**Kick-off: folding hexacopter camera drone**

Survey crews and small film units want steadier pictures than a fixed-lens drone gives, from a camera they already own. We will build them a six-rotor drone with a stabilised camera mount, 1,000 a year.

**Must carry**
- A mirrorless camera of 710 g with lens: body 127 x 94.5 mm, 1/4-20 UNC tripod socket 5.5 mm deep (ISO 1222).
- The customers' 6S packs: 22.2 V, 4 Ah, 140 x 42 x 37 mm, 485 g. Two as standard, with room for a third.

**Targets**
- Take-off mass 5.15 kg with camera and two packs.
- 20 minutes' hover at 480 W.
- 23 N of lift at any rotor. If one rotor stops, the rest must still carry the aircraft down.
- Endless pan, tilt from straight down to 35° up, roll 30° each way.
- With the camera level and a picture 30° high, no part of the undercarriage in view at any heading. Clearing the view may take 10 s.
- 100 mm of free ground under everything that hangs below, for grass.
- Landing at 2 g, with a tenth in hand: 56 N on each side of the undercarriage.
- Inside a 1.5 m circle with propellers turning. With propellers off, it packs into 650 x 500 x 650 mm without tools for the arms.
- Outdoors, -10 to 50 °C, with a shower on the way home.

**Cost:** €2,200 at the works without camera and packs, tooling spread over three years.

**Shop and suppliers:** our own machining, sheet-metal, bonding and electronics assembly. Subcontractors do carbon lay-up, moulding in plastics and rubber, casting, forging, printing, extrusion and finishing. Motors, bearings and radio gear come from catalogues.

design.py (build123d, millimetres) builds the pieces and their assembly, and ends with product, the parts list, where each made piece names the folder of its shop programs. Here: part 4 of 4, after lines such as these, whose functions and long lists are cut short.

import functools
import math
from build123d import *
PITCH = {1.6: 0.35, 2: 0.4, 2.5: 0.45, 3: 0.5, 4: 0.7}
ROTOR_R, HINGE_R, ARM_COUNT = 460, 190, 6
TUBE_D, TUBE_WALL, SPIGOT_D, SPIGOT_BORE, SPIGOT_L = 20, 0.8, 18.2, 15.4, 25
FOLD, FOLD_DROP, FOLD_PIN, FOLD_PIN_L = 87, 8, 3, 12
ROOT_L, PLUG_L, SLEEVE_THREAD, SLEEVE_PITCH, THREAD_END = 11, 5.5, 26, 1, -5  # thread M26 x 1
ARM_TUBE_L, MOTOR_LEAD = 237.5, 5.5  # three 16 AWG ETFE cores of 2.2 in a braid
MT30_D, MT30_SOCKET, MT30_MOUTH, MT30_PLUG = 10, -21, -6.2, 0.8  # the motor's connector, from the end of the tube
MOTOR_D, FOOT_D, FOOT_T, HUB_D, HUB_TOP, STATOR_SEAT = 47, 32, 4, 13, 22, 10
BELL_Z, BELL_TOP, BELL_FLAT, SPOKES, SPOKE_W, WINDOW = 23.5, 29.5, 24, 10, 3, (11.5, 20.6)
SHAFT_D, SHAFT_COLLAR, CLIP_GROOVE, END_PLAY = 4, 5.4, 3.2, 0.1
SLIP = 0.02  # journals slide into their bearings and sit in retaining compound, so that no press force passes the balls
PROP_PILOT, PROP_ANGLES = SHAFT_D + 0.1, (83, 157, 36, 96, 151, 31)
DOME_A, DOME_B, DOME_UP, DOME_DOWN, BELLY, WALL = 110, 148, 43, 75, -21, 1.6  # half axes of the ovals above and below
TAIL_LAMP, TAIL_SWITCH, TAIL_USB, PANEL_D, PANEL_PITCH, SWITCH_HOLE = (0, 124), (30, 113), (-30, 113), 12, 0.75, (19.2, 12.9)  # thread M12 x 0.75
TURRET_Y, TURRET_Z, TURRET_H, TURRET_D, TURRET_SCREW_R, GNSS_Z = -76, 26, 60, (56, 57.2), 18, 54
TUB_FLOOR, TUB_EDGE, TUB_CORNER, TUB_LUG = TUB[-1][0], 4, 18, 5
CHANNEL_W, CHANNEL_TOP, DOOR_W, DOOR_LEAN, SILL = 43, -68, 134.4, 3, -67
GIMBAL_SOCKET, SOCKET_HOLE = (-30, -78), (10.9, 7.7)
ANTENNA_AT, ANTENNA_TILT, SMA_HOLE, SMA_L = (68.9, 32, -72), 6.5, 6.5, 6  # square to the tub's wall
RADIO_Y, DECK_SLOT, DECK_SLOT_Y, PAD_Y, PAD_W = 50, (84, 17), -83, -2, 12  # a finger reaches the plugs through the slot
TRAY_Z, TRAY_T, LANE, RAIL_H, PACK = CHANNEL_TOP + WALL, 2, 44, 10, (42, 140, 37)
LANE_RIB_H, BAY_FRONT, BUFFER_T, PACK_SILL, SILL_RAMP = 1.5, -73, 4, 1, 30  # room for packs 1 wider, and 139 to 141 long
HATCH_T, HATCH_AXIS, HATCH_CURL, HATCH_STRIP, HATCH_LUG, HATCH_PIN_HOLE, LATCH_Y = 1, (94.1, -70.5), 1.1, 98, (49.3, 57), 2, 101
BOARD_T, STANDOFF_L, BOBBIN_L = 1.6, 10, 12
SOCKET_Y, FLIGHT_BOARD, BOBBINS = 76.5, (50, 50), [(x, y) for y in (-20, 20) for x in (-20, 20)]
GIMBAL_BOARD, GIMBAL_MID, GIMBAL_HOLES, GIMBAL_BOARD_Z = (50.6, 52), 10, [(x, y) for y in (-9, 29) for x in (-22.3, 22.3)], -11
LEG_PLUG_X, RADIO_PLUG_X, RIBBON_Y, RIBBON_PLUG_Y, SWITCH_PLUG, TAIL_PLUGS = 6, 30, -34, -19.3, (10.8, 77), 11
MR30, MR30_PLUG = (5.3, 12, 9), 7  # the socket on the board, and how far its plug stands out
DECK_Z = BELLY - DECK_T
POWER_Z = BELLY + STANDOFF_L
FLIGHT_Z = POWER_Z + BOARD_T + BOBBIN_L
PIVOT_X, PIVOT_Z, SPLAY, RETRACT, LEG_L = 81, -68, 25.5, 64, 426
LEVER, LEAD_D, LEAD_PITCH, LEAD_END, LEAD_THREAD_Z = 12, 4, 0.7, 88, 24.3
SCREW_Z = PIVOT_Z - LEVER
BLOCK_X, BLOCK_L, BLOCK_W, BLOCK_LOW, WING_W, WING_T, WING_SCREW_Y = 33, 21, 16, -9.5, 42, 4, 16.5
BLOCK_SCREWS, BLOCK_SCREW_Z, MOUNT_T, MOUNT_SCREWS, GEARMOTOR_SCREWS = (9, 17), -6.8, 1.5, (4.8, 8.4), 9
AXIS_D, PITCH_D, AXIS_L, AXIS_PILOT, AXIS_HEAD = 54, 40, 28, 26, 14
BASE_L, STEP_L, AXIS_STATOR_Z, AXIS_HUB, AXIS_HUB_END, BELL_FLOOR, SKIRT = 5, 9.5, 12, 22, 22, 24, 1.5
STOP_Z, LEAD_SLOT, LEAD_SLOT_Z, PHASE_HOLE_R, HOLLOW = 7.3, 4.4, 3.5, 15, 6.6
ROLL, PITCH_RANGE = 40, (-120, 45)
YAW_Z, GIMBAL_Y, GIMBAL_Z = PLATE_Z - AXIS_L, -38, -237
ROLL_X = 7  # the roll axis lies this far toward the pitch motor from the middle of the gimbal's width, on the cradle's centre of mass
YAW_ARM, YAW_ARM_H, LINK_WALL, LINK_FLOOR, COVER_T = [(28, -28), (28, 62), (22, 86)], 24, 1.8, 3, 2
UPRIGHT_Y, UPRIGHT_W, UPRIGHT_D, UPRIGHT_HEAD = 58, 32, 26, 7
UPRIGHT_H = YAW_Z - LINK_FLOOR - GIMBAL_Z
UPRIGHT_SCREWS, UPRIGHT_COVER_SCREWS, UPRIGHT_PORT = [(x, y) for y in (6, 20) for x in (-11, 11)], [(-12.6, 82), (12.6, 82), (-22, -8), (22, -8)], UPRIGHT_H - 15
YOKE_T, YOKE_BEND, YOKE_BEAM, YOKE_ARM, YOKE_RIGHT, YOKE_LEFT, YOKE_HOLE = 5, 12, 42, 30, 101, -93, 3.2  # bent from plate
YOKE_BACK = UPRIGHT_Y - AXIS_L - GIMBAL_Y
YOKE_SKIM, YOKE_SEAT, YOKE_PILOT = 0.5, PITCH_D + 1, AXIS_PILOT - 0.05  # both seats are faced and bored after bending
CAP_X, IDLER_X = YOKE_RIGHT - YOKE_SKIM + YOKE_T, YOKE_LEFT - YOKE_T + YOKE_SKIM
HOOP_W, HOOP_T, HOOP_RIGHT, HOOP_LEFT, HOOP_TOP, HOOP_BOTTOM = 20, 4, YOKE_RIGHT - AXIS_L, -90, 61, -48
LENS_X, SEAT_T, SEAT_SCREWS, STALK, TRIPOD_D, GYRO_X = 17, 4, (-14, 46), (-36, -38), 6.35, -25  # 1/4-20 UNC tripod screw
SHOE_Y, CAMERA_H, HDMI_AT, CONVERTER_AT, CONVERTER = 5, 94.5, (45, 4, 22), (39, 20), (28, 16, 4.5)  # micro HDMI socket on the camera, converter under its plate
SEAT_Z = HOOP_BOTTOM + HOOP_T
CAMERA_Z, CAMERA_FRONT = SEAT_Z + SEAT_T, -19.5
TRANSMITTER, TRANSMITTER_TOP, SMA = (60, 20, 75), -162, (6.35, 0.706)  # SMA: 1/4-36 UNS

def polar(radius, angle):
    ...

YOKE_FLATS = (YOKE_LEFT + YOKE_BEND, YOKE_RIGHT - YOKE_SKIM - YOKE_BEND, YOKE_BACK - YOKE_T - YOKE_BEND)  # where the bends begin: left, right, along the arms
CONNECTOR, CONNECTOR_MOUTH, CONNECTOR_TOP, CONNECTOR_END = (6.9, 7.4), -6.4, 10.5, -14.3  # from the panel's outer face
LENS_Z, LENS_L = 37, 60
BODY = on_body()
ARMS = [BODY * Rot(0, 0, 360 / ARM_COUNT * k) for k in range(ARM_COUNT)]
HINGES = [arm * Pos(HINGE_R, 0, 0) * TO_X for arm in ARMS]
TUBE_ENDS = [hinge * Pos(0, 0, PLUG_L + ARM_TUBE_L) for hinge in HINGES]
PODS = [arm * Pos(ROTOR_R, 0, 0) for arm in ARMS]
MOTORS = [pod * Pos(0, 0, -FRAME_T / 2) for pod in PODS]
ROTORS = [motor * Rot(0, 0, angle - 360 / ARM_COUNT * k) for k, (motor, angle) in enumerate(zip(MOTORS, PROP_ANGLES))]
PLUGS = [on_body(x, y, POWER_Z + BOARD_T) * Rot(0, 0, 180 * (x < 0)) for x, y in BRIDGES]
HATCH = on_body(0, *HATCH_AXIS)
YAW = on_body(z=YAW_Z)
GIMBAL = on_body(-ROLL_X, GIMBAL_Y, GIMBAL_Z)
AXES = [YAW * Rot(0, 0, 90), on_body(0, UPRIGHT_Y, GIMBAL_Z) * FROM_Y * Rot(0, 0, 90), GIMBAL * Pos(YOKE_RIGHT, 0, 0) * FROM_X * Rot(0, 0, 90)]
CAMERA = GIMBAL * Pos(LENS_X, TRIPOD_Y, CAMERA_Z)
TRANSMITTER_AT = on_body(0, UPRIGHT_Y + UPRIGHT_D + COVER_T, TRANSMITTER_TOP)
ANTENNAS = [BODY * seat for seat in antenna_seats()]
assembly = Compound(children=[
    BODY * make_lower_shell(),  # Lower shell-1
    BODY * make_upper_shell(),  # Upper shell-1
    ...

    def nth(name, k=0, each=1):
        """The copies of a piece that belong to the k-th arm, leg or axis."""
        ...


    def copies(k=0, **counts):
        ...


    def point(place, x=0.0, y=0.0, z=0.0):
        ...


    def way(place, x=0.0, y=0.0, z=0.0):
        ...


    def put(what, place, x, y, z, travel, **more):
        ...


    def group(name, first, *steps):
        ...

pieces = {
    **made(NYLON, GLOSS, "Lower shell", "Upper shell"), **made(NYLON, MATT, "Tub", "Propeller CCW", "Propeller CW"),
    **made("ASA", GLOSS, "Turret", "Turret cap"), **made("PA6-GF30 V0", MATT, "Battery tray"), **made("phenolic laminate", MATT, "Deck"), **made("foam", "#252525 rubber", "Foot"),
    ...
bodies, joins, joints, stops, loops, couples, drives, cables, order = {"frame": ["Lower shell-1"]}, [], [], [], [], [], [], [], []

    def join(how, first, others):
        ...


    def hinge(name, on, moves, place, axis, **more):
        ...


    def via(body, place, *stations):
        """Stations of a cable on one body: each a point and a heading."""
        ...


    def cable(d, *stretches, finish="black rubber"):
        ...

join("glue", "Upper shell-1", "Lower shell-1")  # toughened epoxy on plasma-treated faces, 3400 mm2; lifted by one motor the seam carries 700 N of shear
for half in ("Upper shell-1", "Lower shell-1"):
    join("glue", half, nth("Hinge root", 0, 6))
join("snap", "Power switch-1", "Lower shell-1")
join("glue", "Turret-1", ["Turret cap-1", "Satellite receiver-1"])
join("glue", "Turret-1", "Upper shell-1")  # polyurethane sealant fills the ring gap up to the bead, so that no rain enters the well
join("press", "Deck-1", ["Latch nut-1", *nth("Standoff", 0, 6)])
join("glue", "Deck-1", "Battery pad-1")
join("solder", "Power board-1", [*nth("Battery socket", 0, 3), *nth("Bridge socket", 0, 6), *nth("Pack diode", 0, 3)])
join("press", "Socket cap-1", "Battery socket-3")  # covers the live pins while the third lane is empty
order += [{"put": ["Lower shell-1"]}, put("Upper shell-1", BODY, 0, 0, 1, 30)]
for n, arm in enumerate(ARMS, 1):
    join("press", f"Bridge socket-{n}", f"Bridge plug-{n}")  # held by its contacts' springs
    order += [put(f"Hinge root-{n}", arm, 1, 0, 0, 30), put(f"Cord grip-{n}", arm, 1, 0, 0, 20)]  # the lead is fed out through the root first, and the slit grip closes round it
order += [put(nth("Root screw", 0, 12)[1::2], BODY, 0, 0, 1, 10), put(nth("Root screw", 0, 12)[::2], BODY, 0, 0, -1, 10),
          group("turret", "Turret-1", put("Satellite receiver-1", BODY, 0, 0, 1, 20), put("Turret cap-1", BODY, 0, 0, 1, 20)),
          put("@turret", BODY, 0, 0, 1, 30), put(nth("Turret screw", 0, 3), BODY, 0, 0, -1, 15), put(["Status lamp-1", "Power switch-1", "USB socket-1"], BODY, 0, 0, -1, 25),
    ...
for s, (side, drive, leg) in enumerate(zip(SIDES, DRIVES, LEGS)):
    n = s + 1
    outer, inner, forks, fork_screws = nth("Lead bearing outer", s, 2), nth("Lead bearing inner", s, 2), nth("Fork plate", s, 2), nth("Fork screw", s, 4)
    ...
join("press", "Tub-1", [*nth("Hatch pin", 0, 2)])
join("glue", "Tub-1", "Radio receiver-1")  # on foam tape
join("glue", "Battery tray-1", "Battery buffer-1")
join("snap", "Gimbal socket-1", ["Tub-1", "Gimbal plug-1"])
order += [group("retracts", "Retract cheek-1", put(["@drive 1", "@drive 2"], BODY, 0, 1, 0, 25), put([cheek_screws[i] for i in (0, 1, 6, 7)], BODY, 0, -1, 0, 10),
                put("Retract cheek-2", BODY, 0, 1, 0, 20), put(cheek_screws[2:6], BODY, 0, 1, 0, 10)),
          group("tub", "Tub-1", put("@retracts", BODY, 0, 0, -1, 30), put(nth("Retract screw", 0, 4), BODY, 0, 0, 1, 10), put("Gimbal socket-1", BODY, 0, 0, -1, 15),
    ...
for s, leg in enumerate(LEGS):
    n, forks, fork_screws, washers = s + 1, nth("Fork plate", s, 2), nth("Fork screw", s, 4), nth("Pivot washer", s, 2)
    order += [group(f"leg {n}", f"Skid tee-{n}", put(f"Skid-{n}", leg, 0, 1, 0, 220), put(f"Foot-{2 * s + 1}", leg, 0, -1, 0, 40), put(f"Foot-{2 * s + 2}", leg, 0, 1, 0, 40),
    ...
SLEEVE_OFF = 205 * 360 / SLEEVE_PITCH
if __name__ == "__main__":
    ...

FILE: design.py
    for k, (place, pod, motor, rotor) in enumerate(zip(HINGES, PODS, MOTORS, ROTORS)):
        n, front = k + 1, k >= 4
        caps, saddles = (nth(("Front clamp " if front else "Clamp ") + half, k - 4 * front, 2) for half in ("cap", "saddle"))
        propeller_copy = f"Propeller {('CCW', 'CW')[k % 2]}-{k // 2 + 1}"
        outer, inner = nth("Motor bearing outer", k, 2), nth("Motor bearing inner", k, 2)
        bodies[f"arm {n}"] = copies(k, Hinge_plug=1, Hinge_grommet=1, Plug_screw=2, Arm_tube=1, Tube_bush=1, Motor_socket=1, Motor_plug=1,
                                    Motor_frame=1, Clamp_screw=4, Clamp_pin=2, Motor_plate=1, Motor_plate_screw=4, Motor_screw=4, Motor_base=1, Motor_stator=1) + outer + caps + saddles
        bodies[f"sleeve {n}"] = copies(k, Lock_sleeve=1)
        bodies[f"rotor {n}"] = copies(k, Motor_bell=1, Motor_shaft=1, Motor_clip=1, Motor_magnet_ring=1, Propeller_washer=1, Propeller_screw=2) + inner + [propeller_copy]
        join("press", f"Hinge root-{n}", f"Hinge pin-{n}")
        join("press", f"Hinge root-{n}", f"Cord grip-{n}")
        join("press", f"Hinge plug-{n}", f"Hinge grommet-{n}")
        join("glue", f"Hinge plug-{n}", f"Arm tube-{n}")
        join("clamp", f"Arm tube-{n}", caps + saddles)
        join("press", f"Tube bush-{n}", copies(k, Arm_tube=1, Motor_plug=1))
        for saddle, dowel_pin in zip(saddles, nth("Clamp pin", k, 2)):
            join("press", saddle, dowel_pin)
        join("press", f"Motor socket-{n}", f"Motor plug-{n}")  # held by its contacts' springs
        join("glue", f"Motor base-{n}", [f"Motor stator-{n}", *outer])
        join("press", f"Motor shaft-{n}", f"Motor bell-{n}")
        join("glue", f"Motor shaft-{n}", inner)
        join("glue", f"Motor bell-{n}", f"Motor magnet ring-{n}")
        crosswise = (60 * k + 90 - PROP_ANGLES[k]) % 180 * (1, -1)[k % 2]
        hinge(f"fold {n}", "frame", f"arm {n}", place * Pos(FOLD_DROP, 0, 0), (0, 1, 0), range=[0, FOLD], after={f"lock {n}": SLEEVE_OFF, f"rotor {n}": crosswise}, holds_by=copies(k, Lock_sleeve=1, Hinge_root=1))
        joints.append({"name": f"lock {n}", "type": "screw", "on": "frame", "moves": f"sleeve {n}", "at": point(place), "axis": way(place, 0, 0, 1), "pitch": SLEEVE_PITCH, "range": [0, SLEEVE_OFF], "comes_out": True})
        hinge(f"rotor {n}", f"arm {n}", f"rotor {n}", motor, (0, 0, (1, -1)[k % 2]))
        stops += [{"joint": f"fold {n}", "at": end, "between": copies(k, Hinge_plug=1, Hinge_root=1)} for end in (0, FOLD)]
        drives.append({"joint": f"rotor {n}", "by": copies(k, Motor_stator=1, Motor_magnet_ring=1), "rated": 0.4, "peak": 0.56, "speed": 31800, "brake": False})  # 14 and 20 A in the phases; 23 N at 5300 rpm, on 15.5 A from the packs
        order += [group(f"bell {n}", f"Motor bell-{n}", put(f"Motor shaft-{n}", motor, 0, 0, -1, 20), put(f"Motor magnet ring-{n}", motor, 0, 0, -1, 30)),
                  group(f"motor {n}", f"Motor base-{n}", put([outer[0], inner[0]], motor, 0, 0, -1, 10), put([outer[1], inner[1]], motor, 0, 0, 1, 10), put(f"Motor stator-{n}", motor, 0, 0, 1, 20),
                        put(f"@bell {n}", motor, 0, 0, 1, 30), put(f"Motor clip-{n}", rotor, -1, 0, 0, 20)),
                  group(f"arm {n}", f"Hinge plug-{n}", put(f"Arm tube-{n}", pod, 1, 0, 0, 30), put(f"Plug screw-{2 * k + 1}", pod, 0, 0, -1, 8), put(f"Plug screw-{2 * k + 2}", pod, 0, 0, 1, 8),
                        put(f"Hinge grommet-{n}", pod, -1, 0, 0, 15)),
                  put(f"@arm {n}", pod, 1, 0, 0, 30), put(f"Hinge pin-{n}", pod, 0, 1, 0, 20), put(f"Lock sleeve-{n}", pod, 1, 0, 0, 260),
                  *[step for i, (saddle, dowel_pin) in enumerate(zip(saddles, nth("Clamp pin", k, 2)), 1)
                    for step in (group(f"saddle {n}.{i}", saddle, put(dowel_pin, pod, 0, 0, -1, 6)), put(f"@saddle {n}.{i}", pod, 0, 0, -1, 15))],
                  put(f"Motor frame-{n}", pod, 0, 0, 1, 20), put(caps, pod, 0, 0, 1, 15), put(nth("Clamp screw", k, 4), pod, 0, 0, 1, 20),
                  group(f"connector {n}", f"Motor plug-{n}", put(f"Tube bush-{n}", pod, 1, 0, 0, 10), put(f"Motor socket-{n}", pod, -1, 0, 0, 10)),  # mated in the open, with the motor in hand
                  {"put": [f"@connector {n}"], "path": [way(pod, 25), [0, 0, 25]]},
                  put(f"Motor plate-{n}", pod, 0, 0, -1, 10), put(nth("Motor plate screw", k, 4), pod, 0, 0, -1, 10), put(f"@motor {n}", pod, 0, 0, 1, 15), put(nth("Motor screw", k, 4), pod, 0, 0, -1, 10),
                  put(propeller_copy, pod, 0, 0, 1, 15), put(f"Propeller washer-{n}", pod, 0, 0, 1, 10), put(nth("Propeller screw", k, 2), pod, 0, 0, 1, 15)]

    # Gimbal
    fixed, turning = [], []
    for a, axis in enumerate(AXES):
        n = a + 1
        base, bell, wound, magnets = (f"Axis {p}-{n}" if a < 2 else f"Pitch {p}-1" for p in ("base", "bell", "stator", "magnet ring"))
        outer, inner, stop = nth("Axis bearing outer", a, 2), nth("Axis bearing inner", a, 2), [f"Stop pin-{a}"] * (a > 0)
        fixed.append([base, wound, f"Encoder head-{n}", *outer, *stop])
        turning.append([bell, magnets, *inner, *copies(a, Axis_shaft=1, Axis_spacer=1, Shaft_nut=1, Encoder_ring=1)])
        join("press", base, stop)
        join("glue", base, [wound, f"Encoder head-{n}", *outer])
        join("glue", bell, magnets)
        join("press", f"Axis shaft-{n}", bell)
        join("glue", f"Axis shaft-{n}", [*inner, *copies(a, Encoder_ring=1, Shaft_nut=1)])  # the nut is screwed on with thread lock
        drives.append({"joint": ("yaw", "roll", "pitch")[a], "by": [wound, magnets], "rated": (0.2, 0.2, 0.1)[a], "peak": (0.5, 0.5, 0.23)[a], "speed": 100, "brake": False})  # 6 and 15 kPa in the air gap
        order += [group(f"axis bell {n}", bell, put(f"Axis shaft-{n}", axis, 0, 0, 1, 35), put(magnets, axis, 0, 0, -1, 30), put(f"Axis spacer-{n}", axis, 0, 0, -1, 30)),
                  group(f"axis {n}", base, put([outer[0], inner[0]], axis, 0, 0, -1, 15), put([outer[1], inner[1]], axis, 0, 0, 1, 10), put(wound, axis, 0, 0, 1, 15), *[put(copy, axis, 0, 1, 0, 10) for copy in stop],
                        put(f"@axis bell {n}", axis, 0, 0, 1, 30), put(f"Shaft nut-{n}", axis, 0, 0, -1, 10), put(copies(a, Encoder_ring=1, Encoder_head=1), axis, 0, 0, -1, 10))]
    bodies["yaw arm"] = fixed[0] + fixed[1] + copies(Yaw_arm=1, Axis_base_screw=8, Slip_ring_rotor=1, Gimbal_board=1, Gimbal_board_screw=4, Yaw_cover=1, Yaw_cover_screw=4, Upright=1, Upright_screw=4,
                                                     Upright_cover=1, Upright_cover_screw=4, Video_transmitter=1, Transmitter_screw=2, Video_antenna=1)
    bodies["yoke"] = turning[1] + fixed[2] + copies(Yoke=1, Yoke_screw=4, Pitch_cap=1, Pitch_cap_screw=4, Idler_housing=1, Idler_screw=4, Idler_bearing_outer=1)
    bodies["hoop"] = turning[2] + copies(Hoop=1, Hoop_screw=2, Idler_axle=1, Idler_bearing_inner=1, Axle_washer=1, Axle_screw=1, Camera_plate=1, Camera_plate_screw=2, Hoop_washer=2, Shutter_stalk=1, Camera_gyro=1,
                                         Camera=1, Lens=1, Tripod_screw=1, Shoe_screw=1, HDMI_plug=1, Video_converter=1)
    hinge("yaw", "frame", "yaw arm", YAW, (0, 0, 1))
    hinge("roll", "yaw arm", "yoke", GIMBAL * Pos(ROLL_X, 0, 0), (0, 1, 0), range=[-ROLL, ROLL])
    hinge("pitch", "yoke", "hoop", GIMBAL, (-1, 0, 0), range=list(PITCH_RANGE))
    for first, second, how in (("Slip ring-1", "Axis shaft-1", "glue"), ("Slip ring rotor-1", "Gimbal board-1", "glue"),
                               ("Idler bearing inner-1", "Idler axle-1", "press"), ("Camera gyro-1", "Hoop-1", "glue"),
                               ("Video converter-1", "Camera plate-1", "glue"), ("HDMI plug-1", "Camera-1", "press")):
        join(how, first, second)
    join("snap", "Gimbal plate-1", nth("Damper", 0, 12))
    for r in range(2):
        join("snap", f"Damper rail-{r + 1}", nth("Damper", r, 6))
    order += [group("idler", "Idler axle-1", put(["Idler bearing outer-1", "Idler bearing inner-1"], BODY, -1, 0, 0, 10)),
              group("hoop", "Hoop-1", put("Camera plate-1", BODY, 0, 0, 1, 10), put(nth("Hoop washer", 0, 2), BODY, 0, 0, -1, 8), put(nth("Camera plate screw", 0, 2), BODY, 0, 0, -1, 12),
                    put("Camera gyro-1", BODY, 0, 0, 1, 10), put("Video converter-1", BODY, 0, 0, -1, 10)),
              group("yoke", "Yoke-1", put("@axis 2", BODY, 0, 1, 0, 15), put(nth("Yoke screw", 0, 4), BODY, 0, -1, 0, 12), put("@axis 3", BODY, -1, 0, 0, 15), put("Pitch cap-1", BODY, 1, 0, 0, 10),
                    put(nth("Pitch cap screw", 0, 4), BODY, 1, 0, 0, 20), {"put": ["@hoop"], "path": [[-2.5, 0, 0], [0, -80, 0]]}, put(nth("Hoop screw", 0, 2), BODY, -1, 0, 0, 12),
                    put("@idler", BODY, -1, 0, 0, 20), put("Axle washer-1", BODY, 1, 0, 0, 8), put("Axle screw-1", BODY, 1, 0, 0, 12), put("Idler housing-1", BODY, -1, 0, 0, 15), put(nth("Idler screw", 0, 4), BODY, -1, 0, 0, 20)),
              group("video link", "Upright cover-1", put("Video transmitter-1", BODY, 0, 1, 0, 10), put(nth("Transmitter screw", 0, 2), BODY, 0, -1, 0, 10)),
              group("gimbal", "Yaw arm-1", put("@axis 1", BODY, 0, 0, 1, 10), put(nth("Axis base screw", 0, 4), BODY, 0, 0, -1, 35), put(["Slip ring-1", "Slip ring rotor-1"], BODY, 0, 0, 1, 50),
                    put("Gimbal board-1", BODY, 0, 0, -1, 20), put(nth("Gimbal board screw", 0, 4), BODY, 0, 0, -1, 20), put("Upright-1", BODY, 0, 0, -1, 30), put(nth("Upright screw", 0, 4), BODY, 0, 0, 1, 12),
                    put("Yaw cover-1", BODY, 0, -1, 0, 120), put(nth("Yaw cover screw", 0, 4), BODY, 0, 0, -1, 10), put("@yoke", BODY, 0, -1, 0, 15), put(nth("Axis base screw", 1, 4), BODY, 0, 1, 0, 35),
                    put("@video link", BODY, 0, 1, 0, 10), put(nth("Upright cover screw", 0, 4), BODY, 0, 1, 0, 10), put("Video antenna-1", BODY, 1, 0, 0, 12),
                    put("Gimbal plate-1", BODY, 0, 0, 1, 10), put(nth("Yaw bell screw", 0, 4), BODY, 0, 0, 1, 10), put(nth("Damper", 0, 12), BODY, 0, 0, -1, 10), put(nth("Damper rail", 0, 2), BODY, 0, 0, -1, 10),
                    put(nth("Safety pin", 0, 4), BODY, 0, 0, -1, 30), put(nth("Safety nut", 0, 4), BODY, 0, 0, 1, 10)),
              put("@gimbal", BODY, 0, 0, -1, 40), put(nth("Rail screw", 0, 4), BODY, 0, 0, -1, 12), {"put": ["Gimbal plug-1"], "path": [[0, 0, -7], [0, 15, 0], [0, 0, -40]]},
              put(["Camera-1", "Lens-1"], BODY, 0, -1, 0, 110), put("Tripod screw-1", BODY, 0, 0, -1, 15), put("Shoe screw-1", BODY, 0, 0, 1, 10), put("Shutter stalk-1", BODY, 0, 0, 1, 10),
              put("HDMI plug-1", BODY, 1, 0, 0, 6)]

    # Batteries and hatch
    bodies["hatch"], bodies["latch"] = ["Hatch-1"], ["Latch screw-1"]
    LATCH_OFF = 8 * 360 / PITCH[3]
    joints.append({"name": "latch", "type": "screw", "on": "frame", "moves": "latch", "at": point(BODY, 0, LATCH_Y, DECK_Z), "axis": [0, 0, -1], "pitch": PITCH[3], "range": [0, LATCH_OFF], "comes_out": True})
    hinge("hatch", "frame", "hatch", HATCH, (-1, 0, 0), range=[0, 90], after={"latch": LATCH_OFF}, holds_by=["Latch screw-1", "Hatch-1"])
    stops += [{"joint": "hatch", "at": 0, "between": ["Hatch-1", "Deck-1"]}, {"joint": "hatch", "at": 90, "between": ["Hatch-1", "Tub-1"]}]
    for b in (1, 2):
        join("press", f"Battery plug-{b}", f"Battery socket-{b}")  # held by its contacts' springs
        join("glue", f"Battery-{b}", f"Pull tab-{b}")
        order += [group(f"pack {b}", f"Battery-{b}", put(f"Pull tab-{b}", BODY, 0, 1, 0, 10)), {"put": [f"@pack {b}"], "path": [[0, 0, PACK_SILL + 0.1], [0, 180, 0]]}]
    order += [put(nth("Battery plug", 0, 2), BODY, 0, 0, -1, 10),
              {"put": ["Hatch-1"], "path": [[0, 8, 0], [0, 0, -3.5], [0, 45, 0]]},
              put("Hatch pin-1", BODY, 1, 0, 0, 25), put("Hatch pin-2", BODY, -1, 0, 0, 25), put("Latch screw-1", BODY, 0, 0, -1, 10)]

    # Cables. A lead is one round cable, whatever its cores, and the small plugs of signal leads are left off
    # 22.2 V, 64 A: two or three packs, each with its own protection -> XT60 plugs -> an ideal diode for each pack on the power board.
    # Each rotor bridge draws through its own shunt: its processor holds the motor to its peak, and lets it coast when it slows, as the diodes take no current back.
    # The flight board holds each pack to 32 A, which from two is 18 N on all six rotors at once, or 23 N on four. It starts no motor while the packs differ by more than 0.2 V.
    # Flight rail, 2 A fuse and the power switch: 12 V, 2 A for the gate drivers; 5 V, 2 A for flight board, lamp, satellite and radio receivers; 3.3 V from a regulator on each board.
    # Gimbal and legs hang on the packs by a transistor that the flight rail turns on, each behind its own fuse, so that a short there leaves the rotors running.
    # The transmitter's stop button shuts all six bridges through the flight board.
    # Rotor motors 1-6, sensorless, 20 A peak: bridges 1-6 on the power board -> MR30 -> sleeved three-phase lead through cord grip, hinge and arm tube -> MT30 -> stator.
    # Legs, 1.5 A fuse, 12 V from a converter of their own: two bridges that limit at 0.49 A -> two-core leads through the deck and the tub's channel.
    # The flight board reads each leg's current, stops that leg when it rises at the end of the stroke, and knows a jam by a stroke that ends early.
    # Satellite receiver, lamp, USB socket: flight board, one lead each. Radio receiver with two antennas -> tub's channel -> power board. Power board -> flight board: ribbon.
    # Gimbal, 22.2 V, 3 A fuse (1 A holding, 2.9 A with all three 30 ohm windings full on), and its serial link: power board -> socket in the tub's floor -> plug ->
    # slip ring, three ways for each pole -> gimbal board, which makes 12 V for the video transmitter and converter.
    # Yaw, roll and pitch motors and their encoders: three drivers on the gimbal board -> phase and encoder leads; those for pitch pass the hollow roll shaft.
    # Camera gyro, shutter trigger and video converter: a lead each through the hollow roll and pitch shafts. Camera -> flat HDMI lead -> converter.
    board_top, flight_plug, pack_rear = POWER_Z + BOARD_T, FLIGHT_Z + BOARD_T + 2, PACK[1] / 2
    for x in (-LANE, LANE):
        for offset_x, colour in ((-3.6, "black rubber"), (3.6, "red rubber")):
            cable(3.4, via("frame", BODY * Pos(x + offset_x, 0, 0), (0, pack_rear, -60, 0, 1, 0), (0, pack_rear + 11, -49, 0, 0, 1), (0, SOCKET_Y, POWER_Z - 23, 0, 0, 1)), finish=colour)
    side_loop = [(64, -15, 21, 0.5, -1, 0), (80, -29, 11, 1, 0, -0.6), (92, -15, 1, 0.4, 1, -0.2), (112, 0, 0, 1, 0.1, 0)]  # slack in the dome, in the arm's frame
    slant_loop = [(67, -8, 21, -0.3, 1, 0), (72, 14, 14, 0.7, 0.7, -0.4), (94, 16, 4, 1, -0.4, -0.3), (120, 1, 0, 1, -0.2, 0)]
    for k, (arm, end, motor, plug) in enumerate(zip(ARMS, TUBE_ENDS, MOTORS, PLUGS)):
        hand = -1 if k % 3 == 2 else 1
        loop = [(x, hand * y, z, dx, hand * dy, dz) for x, y, z, dx, dy, dz in (slant_loop if k % 3 else side_loop)]
        coil = [(HINGE_R + SPIGOT_L + 25 + 14 * i, *polar(6, 90 * i), 1.5, *polar(1, 90 * i + 90)) for i in range(11)]  # 30 mm more lead than tube: folding draws 12, mating the MT30 25
        cable(MOTOR_LEAD, via("frame", plug, (0, 0, MR30[2] + MR30_PLUG, 0, 0, 1)), via("frame", arm, *loop, (145, 0, 0, 1, 0, 0), (HINGE_R - 10, 0, 0, 1, 0, 0)),
              via(f"arm {k + 1}", arm, (HINGE_R + 10, 0, 0, 1, 0, 0), (HINGE_R + SPIGOT_L + 4, 0, 0, 1, 0, 0), *coil), via(f"arm {k + 1}", end, (0, 0, MT30_SOCKET, 0, 0, 1)))
        cable(2.2, via(f"arm {k + 1}", end, (0, 0, MT30_PLUG, 0, 0, 1)),  # the stator's three wires, side by side and 55 long, lie round the motor's foot
              via(f"arm {k + 1}", motor, *[(*polar(18.7, angle), 2.5, *polar(1, angle - 90), 0) for angle in (155, 120, 85)], (*polar(15, 45), STATOR_SEAT - 2.2, *polar(1, -70), 0.7)))

    def from_slot(x, to_x):
        """From a plug under the power board through the deck's slot, in a loop in the tub's nose."""
        return (x, DECK_SLOT_Y, POWER_Z, 0, 0, -1), (x, DECK_SLOT_Y, DECK_Z, 0, 0, -1), (x, -100, -33, 0, -1, 0), ((x + to_x) / 2, -115, -46, (to_x - x) / 30, 0, -1)

    channel_z = CHANNEL_TOP - 2
    for side, seat in zip((1, -1), ANTENNAS):
        x = 1.2 * side
        cable(2, via("frame", BODY, *from_slot(LEG_PLUG_X * side, x), (x, -98, -66, 0, 1, -0.4), (x, -70, channel_z, 0, 1, 0), (x, -10, channel_z, 0, 1, 0),
                     (1.6 * side, -2, -75, 0.2 * side, 0.6, -1), (side * (BLOCK_X - MOUNT_T - 24), 0, SCREW_Z, side, 0, 0)))
        cable(1.2, via("frame", BODY, (21 * side, RADIO_Y - 5, -75, side, 0, 0)), via("frame", seat, (-SMA_L, 0, 0, 1, 0, 0)))
    cable(2, via("frame", BODY, *from_slot(RADIO_PLUG_X, 4), (6, -98, -66, -0.2, 1, -0.4), (4, -70, channel_z, 0, 1, 0), (4, CHANNEL_W / 2 + 4, channel_z, 0, 1, 0), (4, RADIO_Y - 13, -74, 0, 1, -0.2)))

    cable(2, via("frame", BODY, (25, 0, flight_plug, 1, 0, 0), (38, -16, 10, 0, -1, 0.2), (14, -36, 22, -1, -0.3, 0), (-10, -50, 16, -0.2, -1, -0.4), (-3, -69, 12, 0.4, -1, 0.2),
                 (0, TURRET_Y, TURRET_Z, 0, 0, 1), (0, TURRET_Y, TURRET_Z + GNSS_Z, 0, 0, 1)))
    cable(1.5, via("frame", BODY, (*TAIL_LAMP, BELLY + 10, 0, 0, 1), (0, 108, 10, 0, -1, 0.4), (12, 80, 26, 0, -1, 0), (-8, 56, 26, 0, -1, 0), (0, 25, flight_plug, 0, -1, 0)))
    cable(1.5, via("frame", BODY, (*TAIL_USB, BELLY + 14, 0, 0, 1), (-18, 104, 14, 0.7, -1, 0.5), (-6, 84, 22, 0, -1, 0), (-22, 52, 26, 0, -1, 0), (-TAIL_PLUGS, 25, flight_plug, 0, -1, 0)))
    cable(1.5, via("frame", BODY, (*TAIL_SWITCH, BELLY + 17.1, 0, 0, 1), (20, 108, 12, -1, -0.5, 0.3), (4, 94, 17, 0, -1, 0.2), (7, 80, 15, 0.3, -1, -0.7), (*SWITCH_PLUG, board_top, 0, 0, -1)))
    cable(1.5, via("frame", BODY, (0, RIBBON_PLUG_Y, FLIGHT_Z + BOARD_T, 0, 0, 1), (0, RIBBON_PLUG_Y, 12, 0, 0, 1), (0, (RIBBON_PLUG_Y + RIBBON_Y) / 2, 18, 0, -1, 0), (0, RIBBON_Y, 10, 0, 0, -1),
                   (0, RIBBON_Y, board_top, 0, 0, -1)), finish="grey rubber")
    cable(3, via("frame", BODY, *from_slot(GIMBAL_SOCKET[0], GIMBAL_SOCKET[0] + 16), (-18, -100, -57, 0, 1, 0.2), (-27, -85, -54, -0.6, 1, 0), (*GIMBAL_SOCKET, TUB_FLOOR + CONNECTOR_TOP, 0, 0, -1)))
    cable(3, via("frame", BODY, (*GIMBAL_SOCKET, TUB_FLOOR + CONNECTOR_END, 0, 0, -1), (-30, -72, -105, 0, 1, -0.9), (-20, -59, -111, 1, 0.6, 0),
                 (-8, -55, -99, 0.1, 0.1, 1), (-5, -42, -86, 0.1, 1, 0), (0, -3.25, -86, 0, 1, 0)))

    port_z, roll_z, drop_y = -LINK_FLOOR - UPRIGHT_H + UPRIGHT_PORT, GIMBAL_Z - YAW_Z, UPRIGHT_Y + 12

    def from_board(x, lift):
        """From the gimbal board's rear edge through the port and down the upright."""
        return via("yaw arm", YAW, (2 * x, GIMBAL_MID + GIMBAL_BOARD[1] / 2, GIMBAL_BOARD_Z - BOARD_T - 1, 0, 1, -0.2), (x, UPRIGHT_Y + 1.5, port_z + lift, 0, 1, -0.2), (x, drop_y + lift, port_z - 14, 0, 0, -1))

    def along_yoke(x, z, d):
        """Through the hollow roll shaft and round the inside of the yoke, close to it, where the camera's eyecup passes."""
        face, flank, (_, bend_x, bend_y) = YOKE_BACK - YOKE_T - d / 2 - 0.2, YOKE_RIGHT - YOKE_SKIM - d / 2 - 0.2, YOKE_FLATS
        return (via("yaw arm", YAW, (x, drop_y + 2, roll_z + 12 + z, 0, 0, -1), (x, UPRIGHT_Y + 3, roll_z + z, 0, -1, 0)) +
                via("yoke", GIMBAL, (ROLL_X + x, YOKE_BACK - 1, z, 0, -1, 0), (ROLL_X + x + 5.5, face - 0.5, z, 1, 0, 0), (ROLL_X + 36, face, z, 1, 0, 0), (bend_x, face, z, 1, 0, 0), (flank, bend_y, z, 0, -1, 0), (flank, PITCH_D / 2, z, 0, -1, 0)))

    cable(1.6, via("yaw arm", YAW, (0, PHASE_HOLE_R, GIMBAL_BOARD_Z, 0, 0, 1), (0, PHASE_HOLE_R, AXIS_STATOR_Z - 1.5, 0, 0, 1)))
    cable(1.4, via("yaw arm", YAW, (0, -9.2, GIMBAL_BOARD_Z, 0, 0, 1), (0, -9.2, -2, 0, 0, 1)), finish="grey rubber")
    cable(1.6, from_board(-3, -1.5), via("yaw arm", YAW, (-2, drop_y - 1.5, roll_z + PHASE_HOLE_R + 10, 0, 0, -1), (0, UPRIGHT_Y + 2, roll_z + PHASE_HOLE_R, 0, -1, 0), (0, UPRIGHT_Y - AXIS_STATOR_Z + 1.5, roll_z + PHASE_HOLE_R, 0, -1, 0)))
    cable(1.4, from_board(-3.5, 1.5), via("yaw arm", YAW, (-9.2, drop_y, roll_z + 10, 0, 0, -1), (-9.2, UPRIGHT_Y + 2, roll_z, 0, -1, 0)), finish="grey rubber")
    cable(1.6, from_board(0, 0), along_yoke(1.2, 1.2, 1.6), via("yoke", GIMBAL, (YOKE_RIGHT - 5.7, PHASE_HOLE_R, 0, -1, 0, 0), (YOKE_RIGHT - AXIS_STATOR_Z + 1.5, PHASE_HOLE_R, 0, -1, 0, 0)))
    cable(1.2, from_board(0, 2.5), along_yoke(-1.2, 1.4, 1.2), via("yoke", GIMBAL, (YOKE_RIGHT + 0.4, 9.5, 2.4, 0.5, -1, 0.3)), finish="grey rubber")
    hoop_ends = [
        [(HOOP_RIGHT - 7, 5, 3, 0, 1, 0.7), (HOOP_RIGHT - 4, 11, 16, 0.1, 0, 1), (HOOP_RIGHT - 5, 11, 36, -0.45, 0, 1), (40, 11, HOOP_TOP - 2, -1, 0, 0), (12, 11, HOOP_TOP + 1, -1, 0, 0.2), (GYRO_X + 20, 5, HOOP_TOP + 1.8, -1, 0, 0)],
        [(HOOP_RIGHT - 7, -5, -3, 0, -1, -0.7), (HOOP_RIGHT - 3, -11, -16, 0.1, 0, -1), (HOOP_RIGHT - 4, -11, -37, -0.4, 0, -1), (52, -11, HOOP_BOTTOM + 2, -1, 0, 0), (0, -11, HOOP_BOTTOM + 2, -1, 0, 0),
         (STALK[0] + 6, STALK[1] + 7, SEAT_Z - 6, -0.7, -1, 0), (*STALK, SEAT_Z, 0, 0, 1)],
        [(HOOP_RIGHT - 7, 5, -3, 0, 1, -0.7), (HOOP_RIGHT - 3, 11, -16, 0.1, 0, -1), (HOOP_RIGHT - 4, 12, -37, -0.4, 0, -1), (CONVERTER_AT[0] + CONVERTER[0] / 2, 15, SEAT_Z - 2.5, -1, 0, 0)]]
    cable(0.8, via("hoop", CAMERA * Pos(*HDMI_AT), (2, 0, -6, 0, 0, -1)), via("hoop", GIMBAL, (LENS_X + HDMI_AT[0] + 2, 22, CAMERA_Z, 0, 0, -1), (CONVERTER_AT[0] + CONVERTER[0] / 2, 22, SEAT_Z - 2.5, -1, 0, 0)))
    for k, hoop_end in enumerate(hoop_ends):  # to the gyro, the shutter trigger and the video converter
        z = 1.3 * (k - 1)
        cable(1.2, from_board(2.2, 2 - 1.5 * k), along_yoke(z, -1.2, 1.2), via("yoke", GIMBAL, (YOKE_RIGHT + 0.2, 11.5, z, 0.6, -1, 0), (CAP_X + 1, 3.9, z, 0, -1, 0)),
              via("hoop", GIMBAL, (YOKE_RIGHT + 2.2, 0, z, -1, 0, 0), (HOOP_RIGHT - 2, 0, z, -1, 0, 0), *hoop_end))
    cable(2, from_board(3.8, -1.5)[:2], via("yaw arm", YAW, (2, UPRIGHT_Y + 14, -LINK_FLOOR - 24, -0.2, 1, -0.8), (0, UPRIGHT_Y + UPRIGHT_D - 1, -LINK_FLOOR - 29, 0, 1, 0)),
          via("yaw arm", TRANSMITTER_AT, (0, TRANSMITTER[1] / 2, 0, 0, 0, -1)))

    journal = lambda d, z: {"at": [0, 0, z], "d": d, "size": [0, 0.01]}  # never under its size: the interference of a pressed ring or bell
    sliding = lambda d, z: {"at": [0, 0, z], "d": d - SLIP, "size": [0, 0.01]}
    spin = lambda turns: {f"rotor {k + 1}": 360 * turns for k in range(ARM_COUNT)}
    legs = lambda angle: {f"retract {s + 1}": angle for s in range(2)}
    product = {
        "name": "Hexacopter camera drone",
        "yearly": 1000,
        "pieces": pieces, "bodies": bodies, "joins": joins, "joints": joints, "stops": stops, "loops": loops, "couples": couples, "drives": drives, "cables": cables, "order": order,
        "balances": True,
        "tolerances": {"Motor shaft": {"features": [sliding(SHAFT_D, 10), {"at": [0, 0, BELL_Z + 2], "d": SHAFT_D + 0.03, "size": "h6"}]},
                       "Axis shaft": {"features": [sliding(10, 13), journal(10.03, BELL_FLOOR + 2)]}, "Lead screw": {"features": [sliding(LEAD_D, 16)]}, "Idler axle": {"features": [journal(10, 7)]}},
        "tools": [{"on": "Lens-1", "at": point(CAMERA, 0, CAMERA_FRONT - 4 - LENS_L + 12, LENS_Z), "payload_kg": 0}],
        "show": [{"move": spin(2), "seconds": 1, "steady": True},
                 {"move": {**spin(5), **legs(RETRACT), "pitch": -30}, "seconds": 1.5, "steady": True},
                 {"move": {**spin(8), "yaw": 180, "pitch": -90, "roll": 25}, "seconds": 1.5, "steady": True},
                 {"move": {**spin(11), "yaw": 360, "pitch": 25, "roll": -25}, "seconds": 1.5, "steady": True},
                 {"move": {**spin(13), **legs(0), "pitch": 0, "roll": 0}, "seconds": 1.5, "steady": True}],
        "spec": {"grams": 5150,
                 "volts": 22.2, "watts": 480, "run_hours": 0.33, "use": "outdoor", "celsius": [-10, 50],
                 "loads": [*[{"on": f"Motor base-{n}", "newtons": 23, "way": [0, 0, 1]} for n in (1, 2)], {"on": "Skid-1", "newtons": 56, "way": [0, 0, 1]}]},  # full thrust; a landing at 2 g
    }
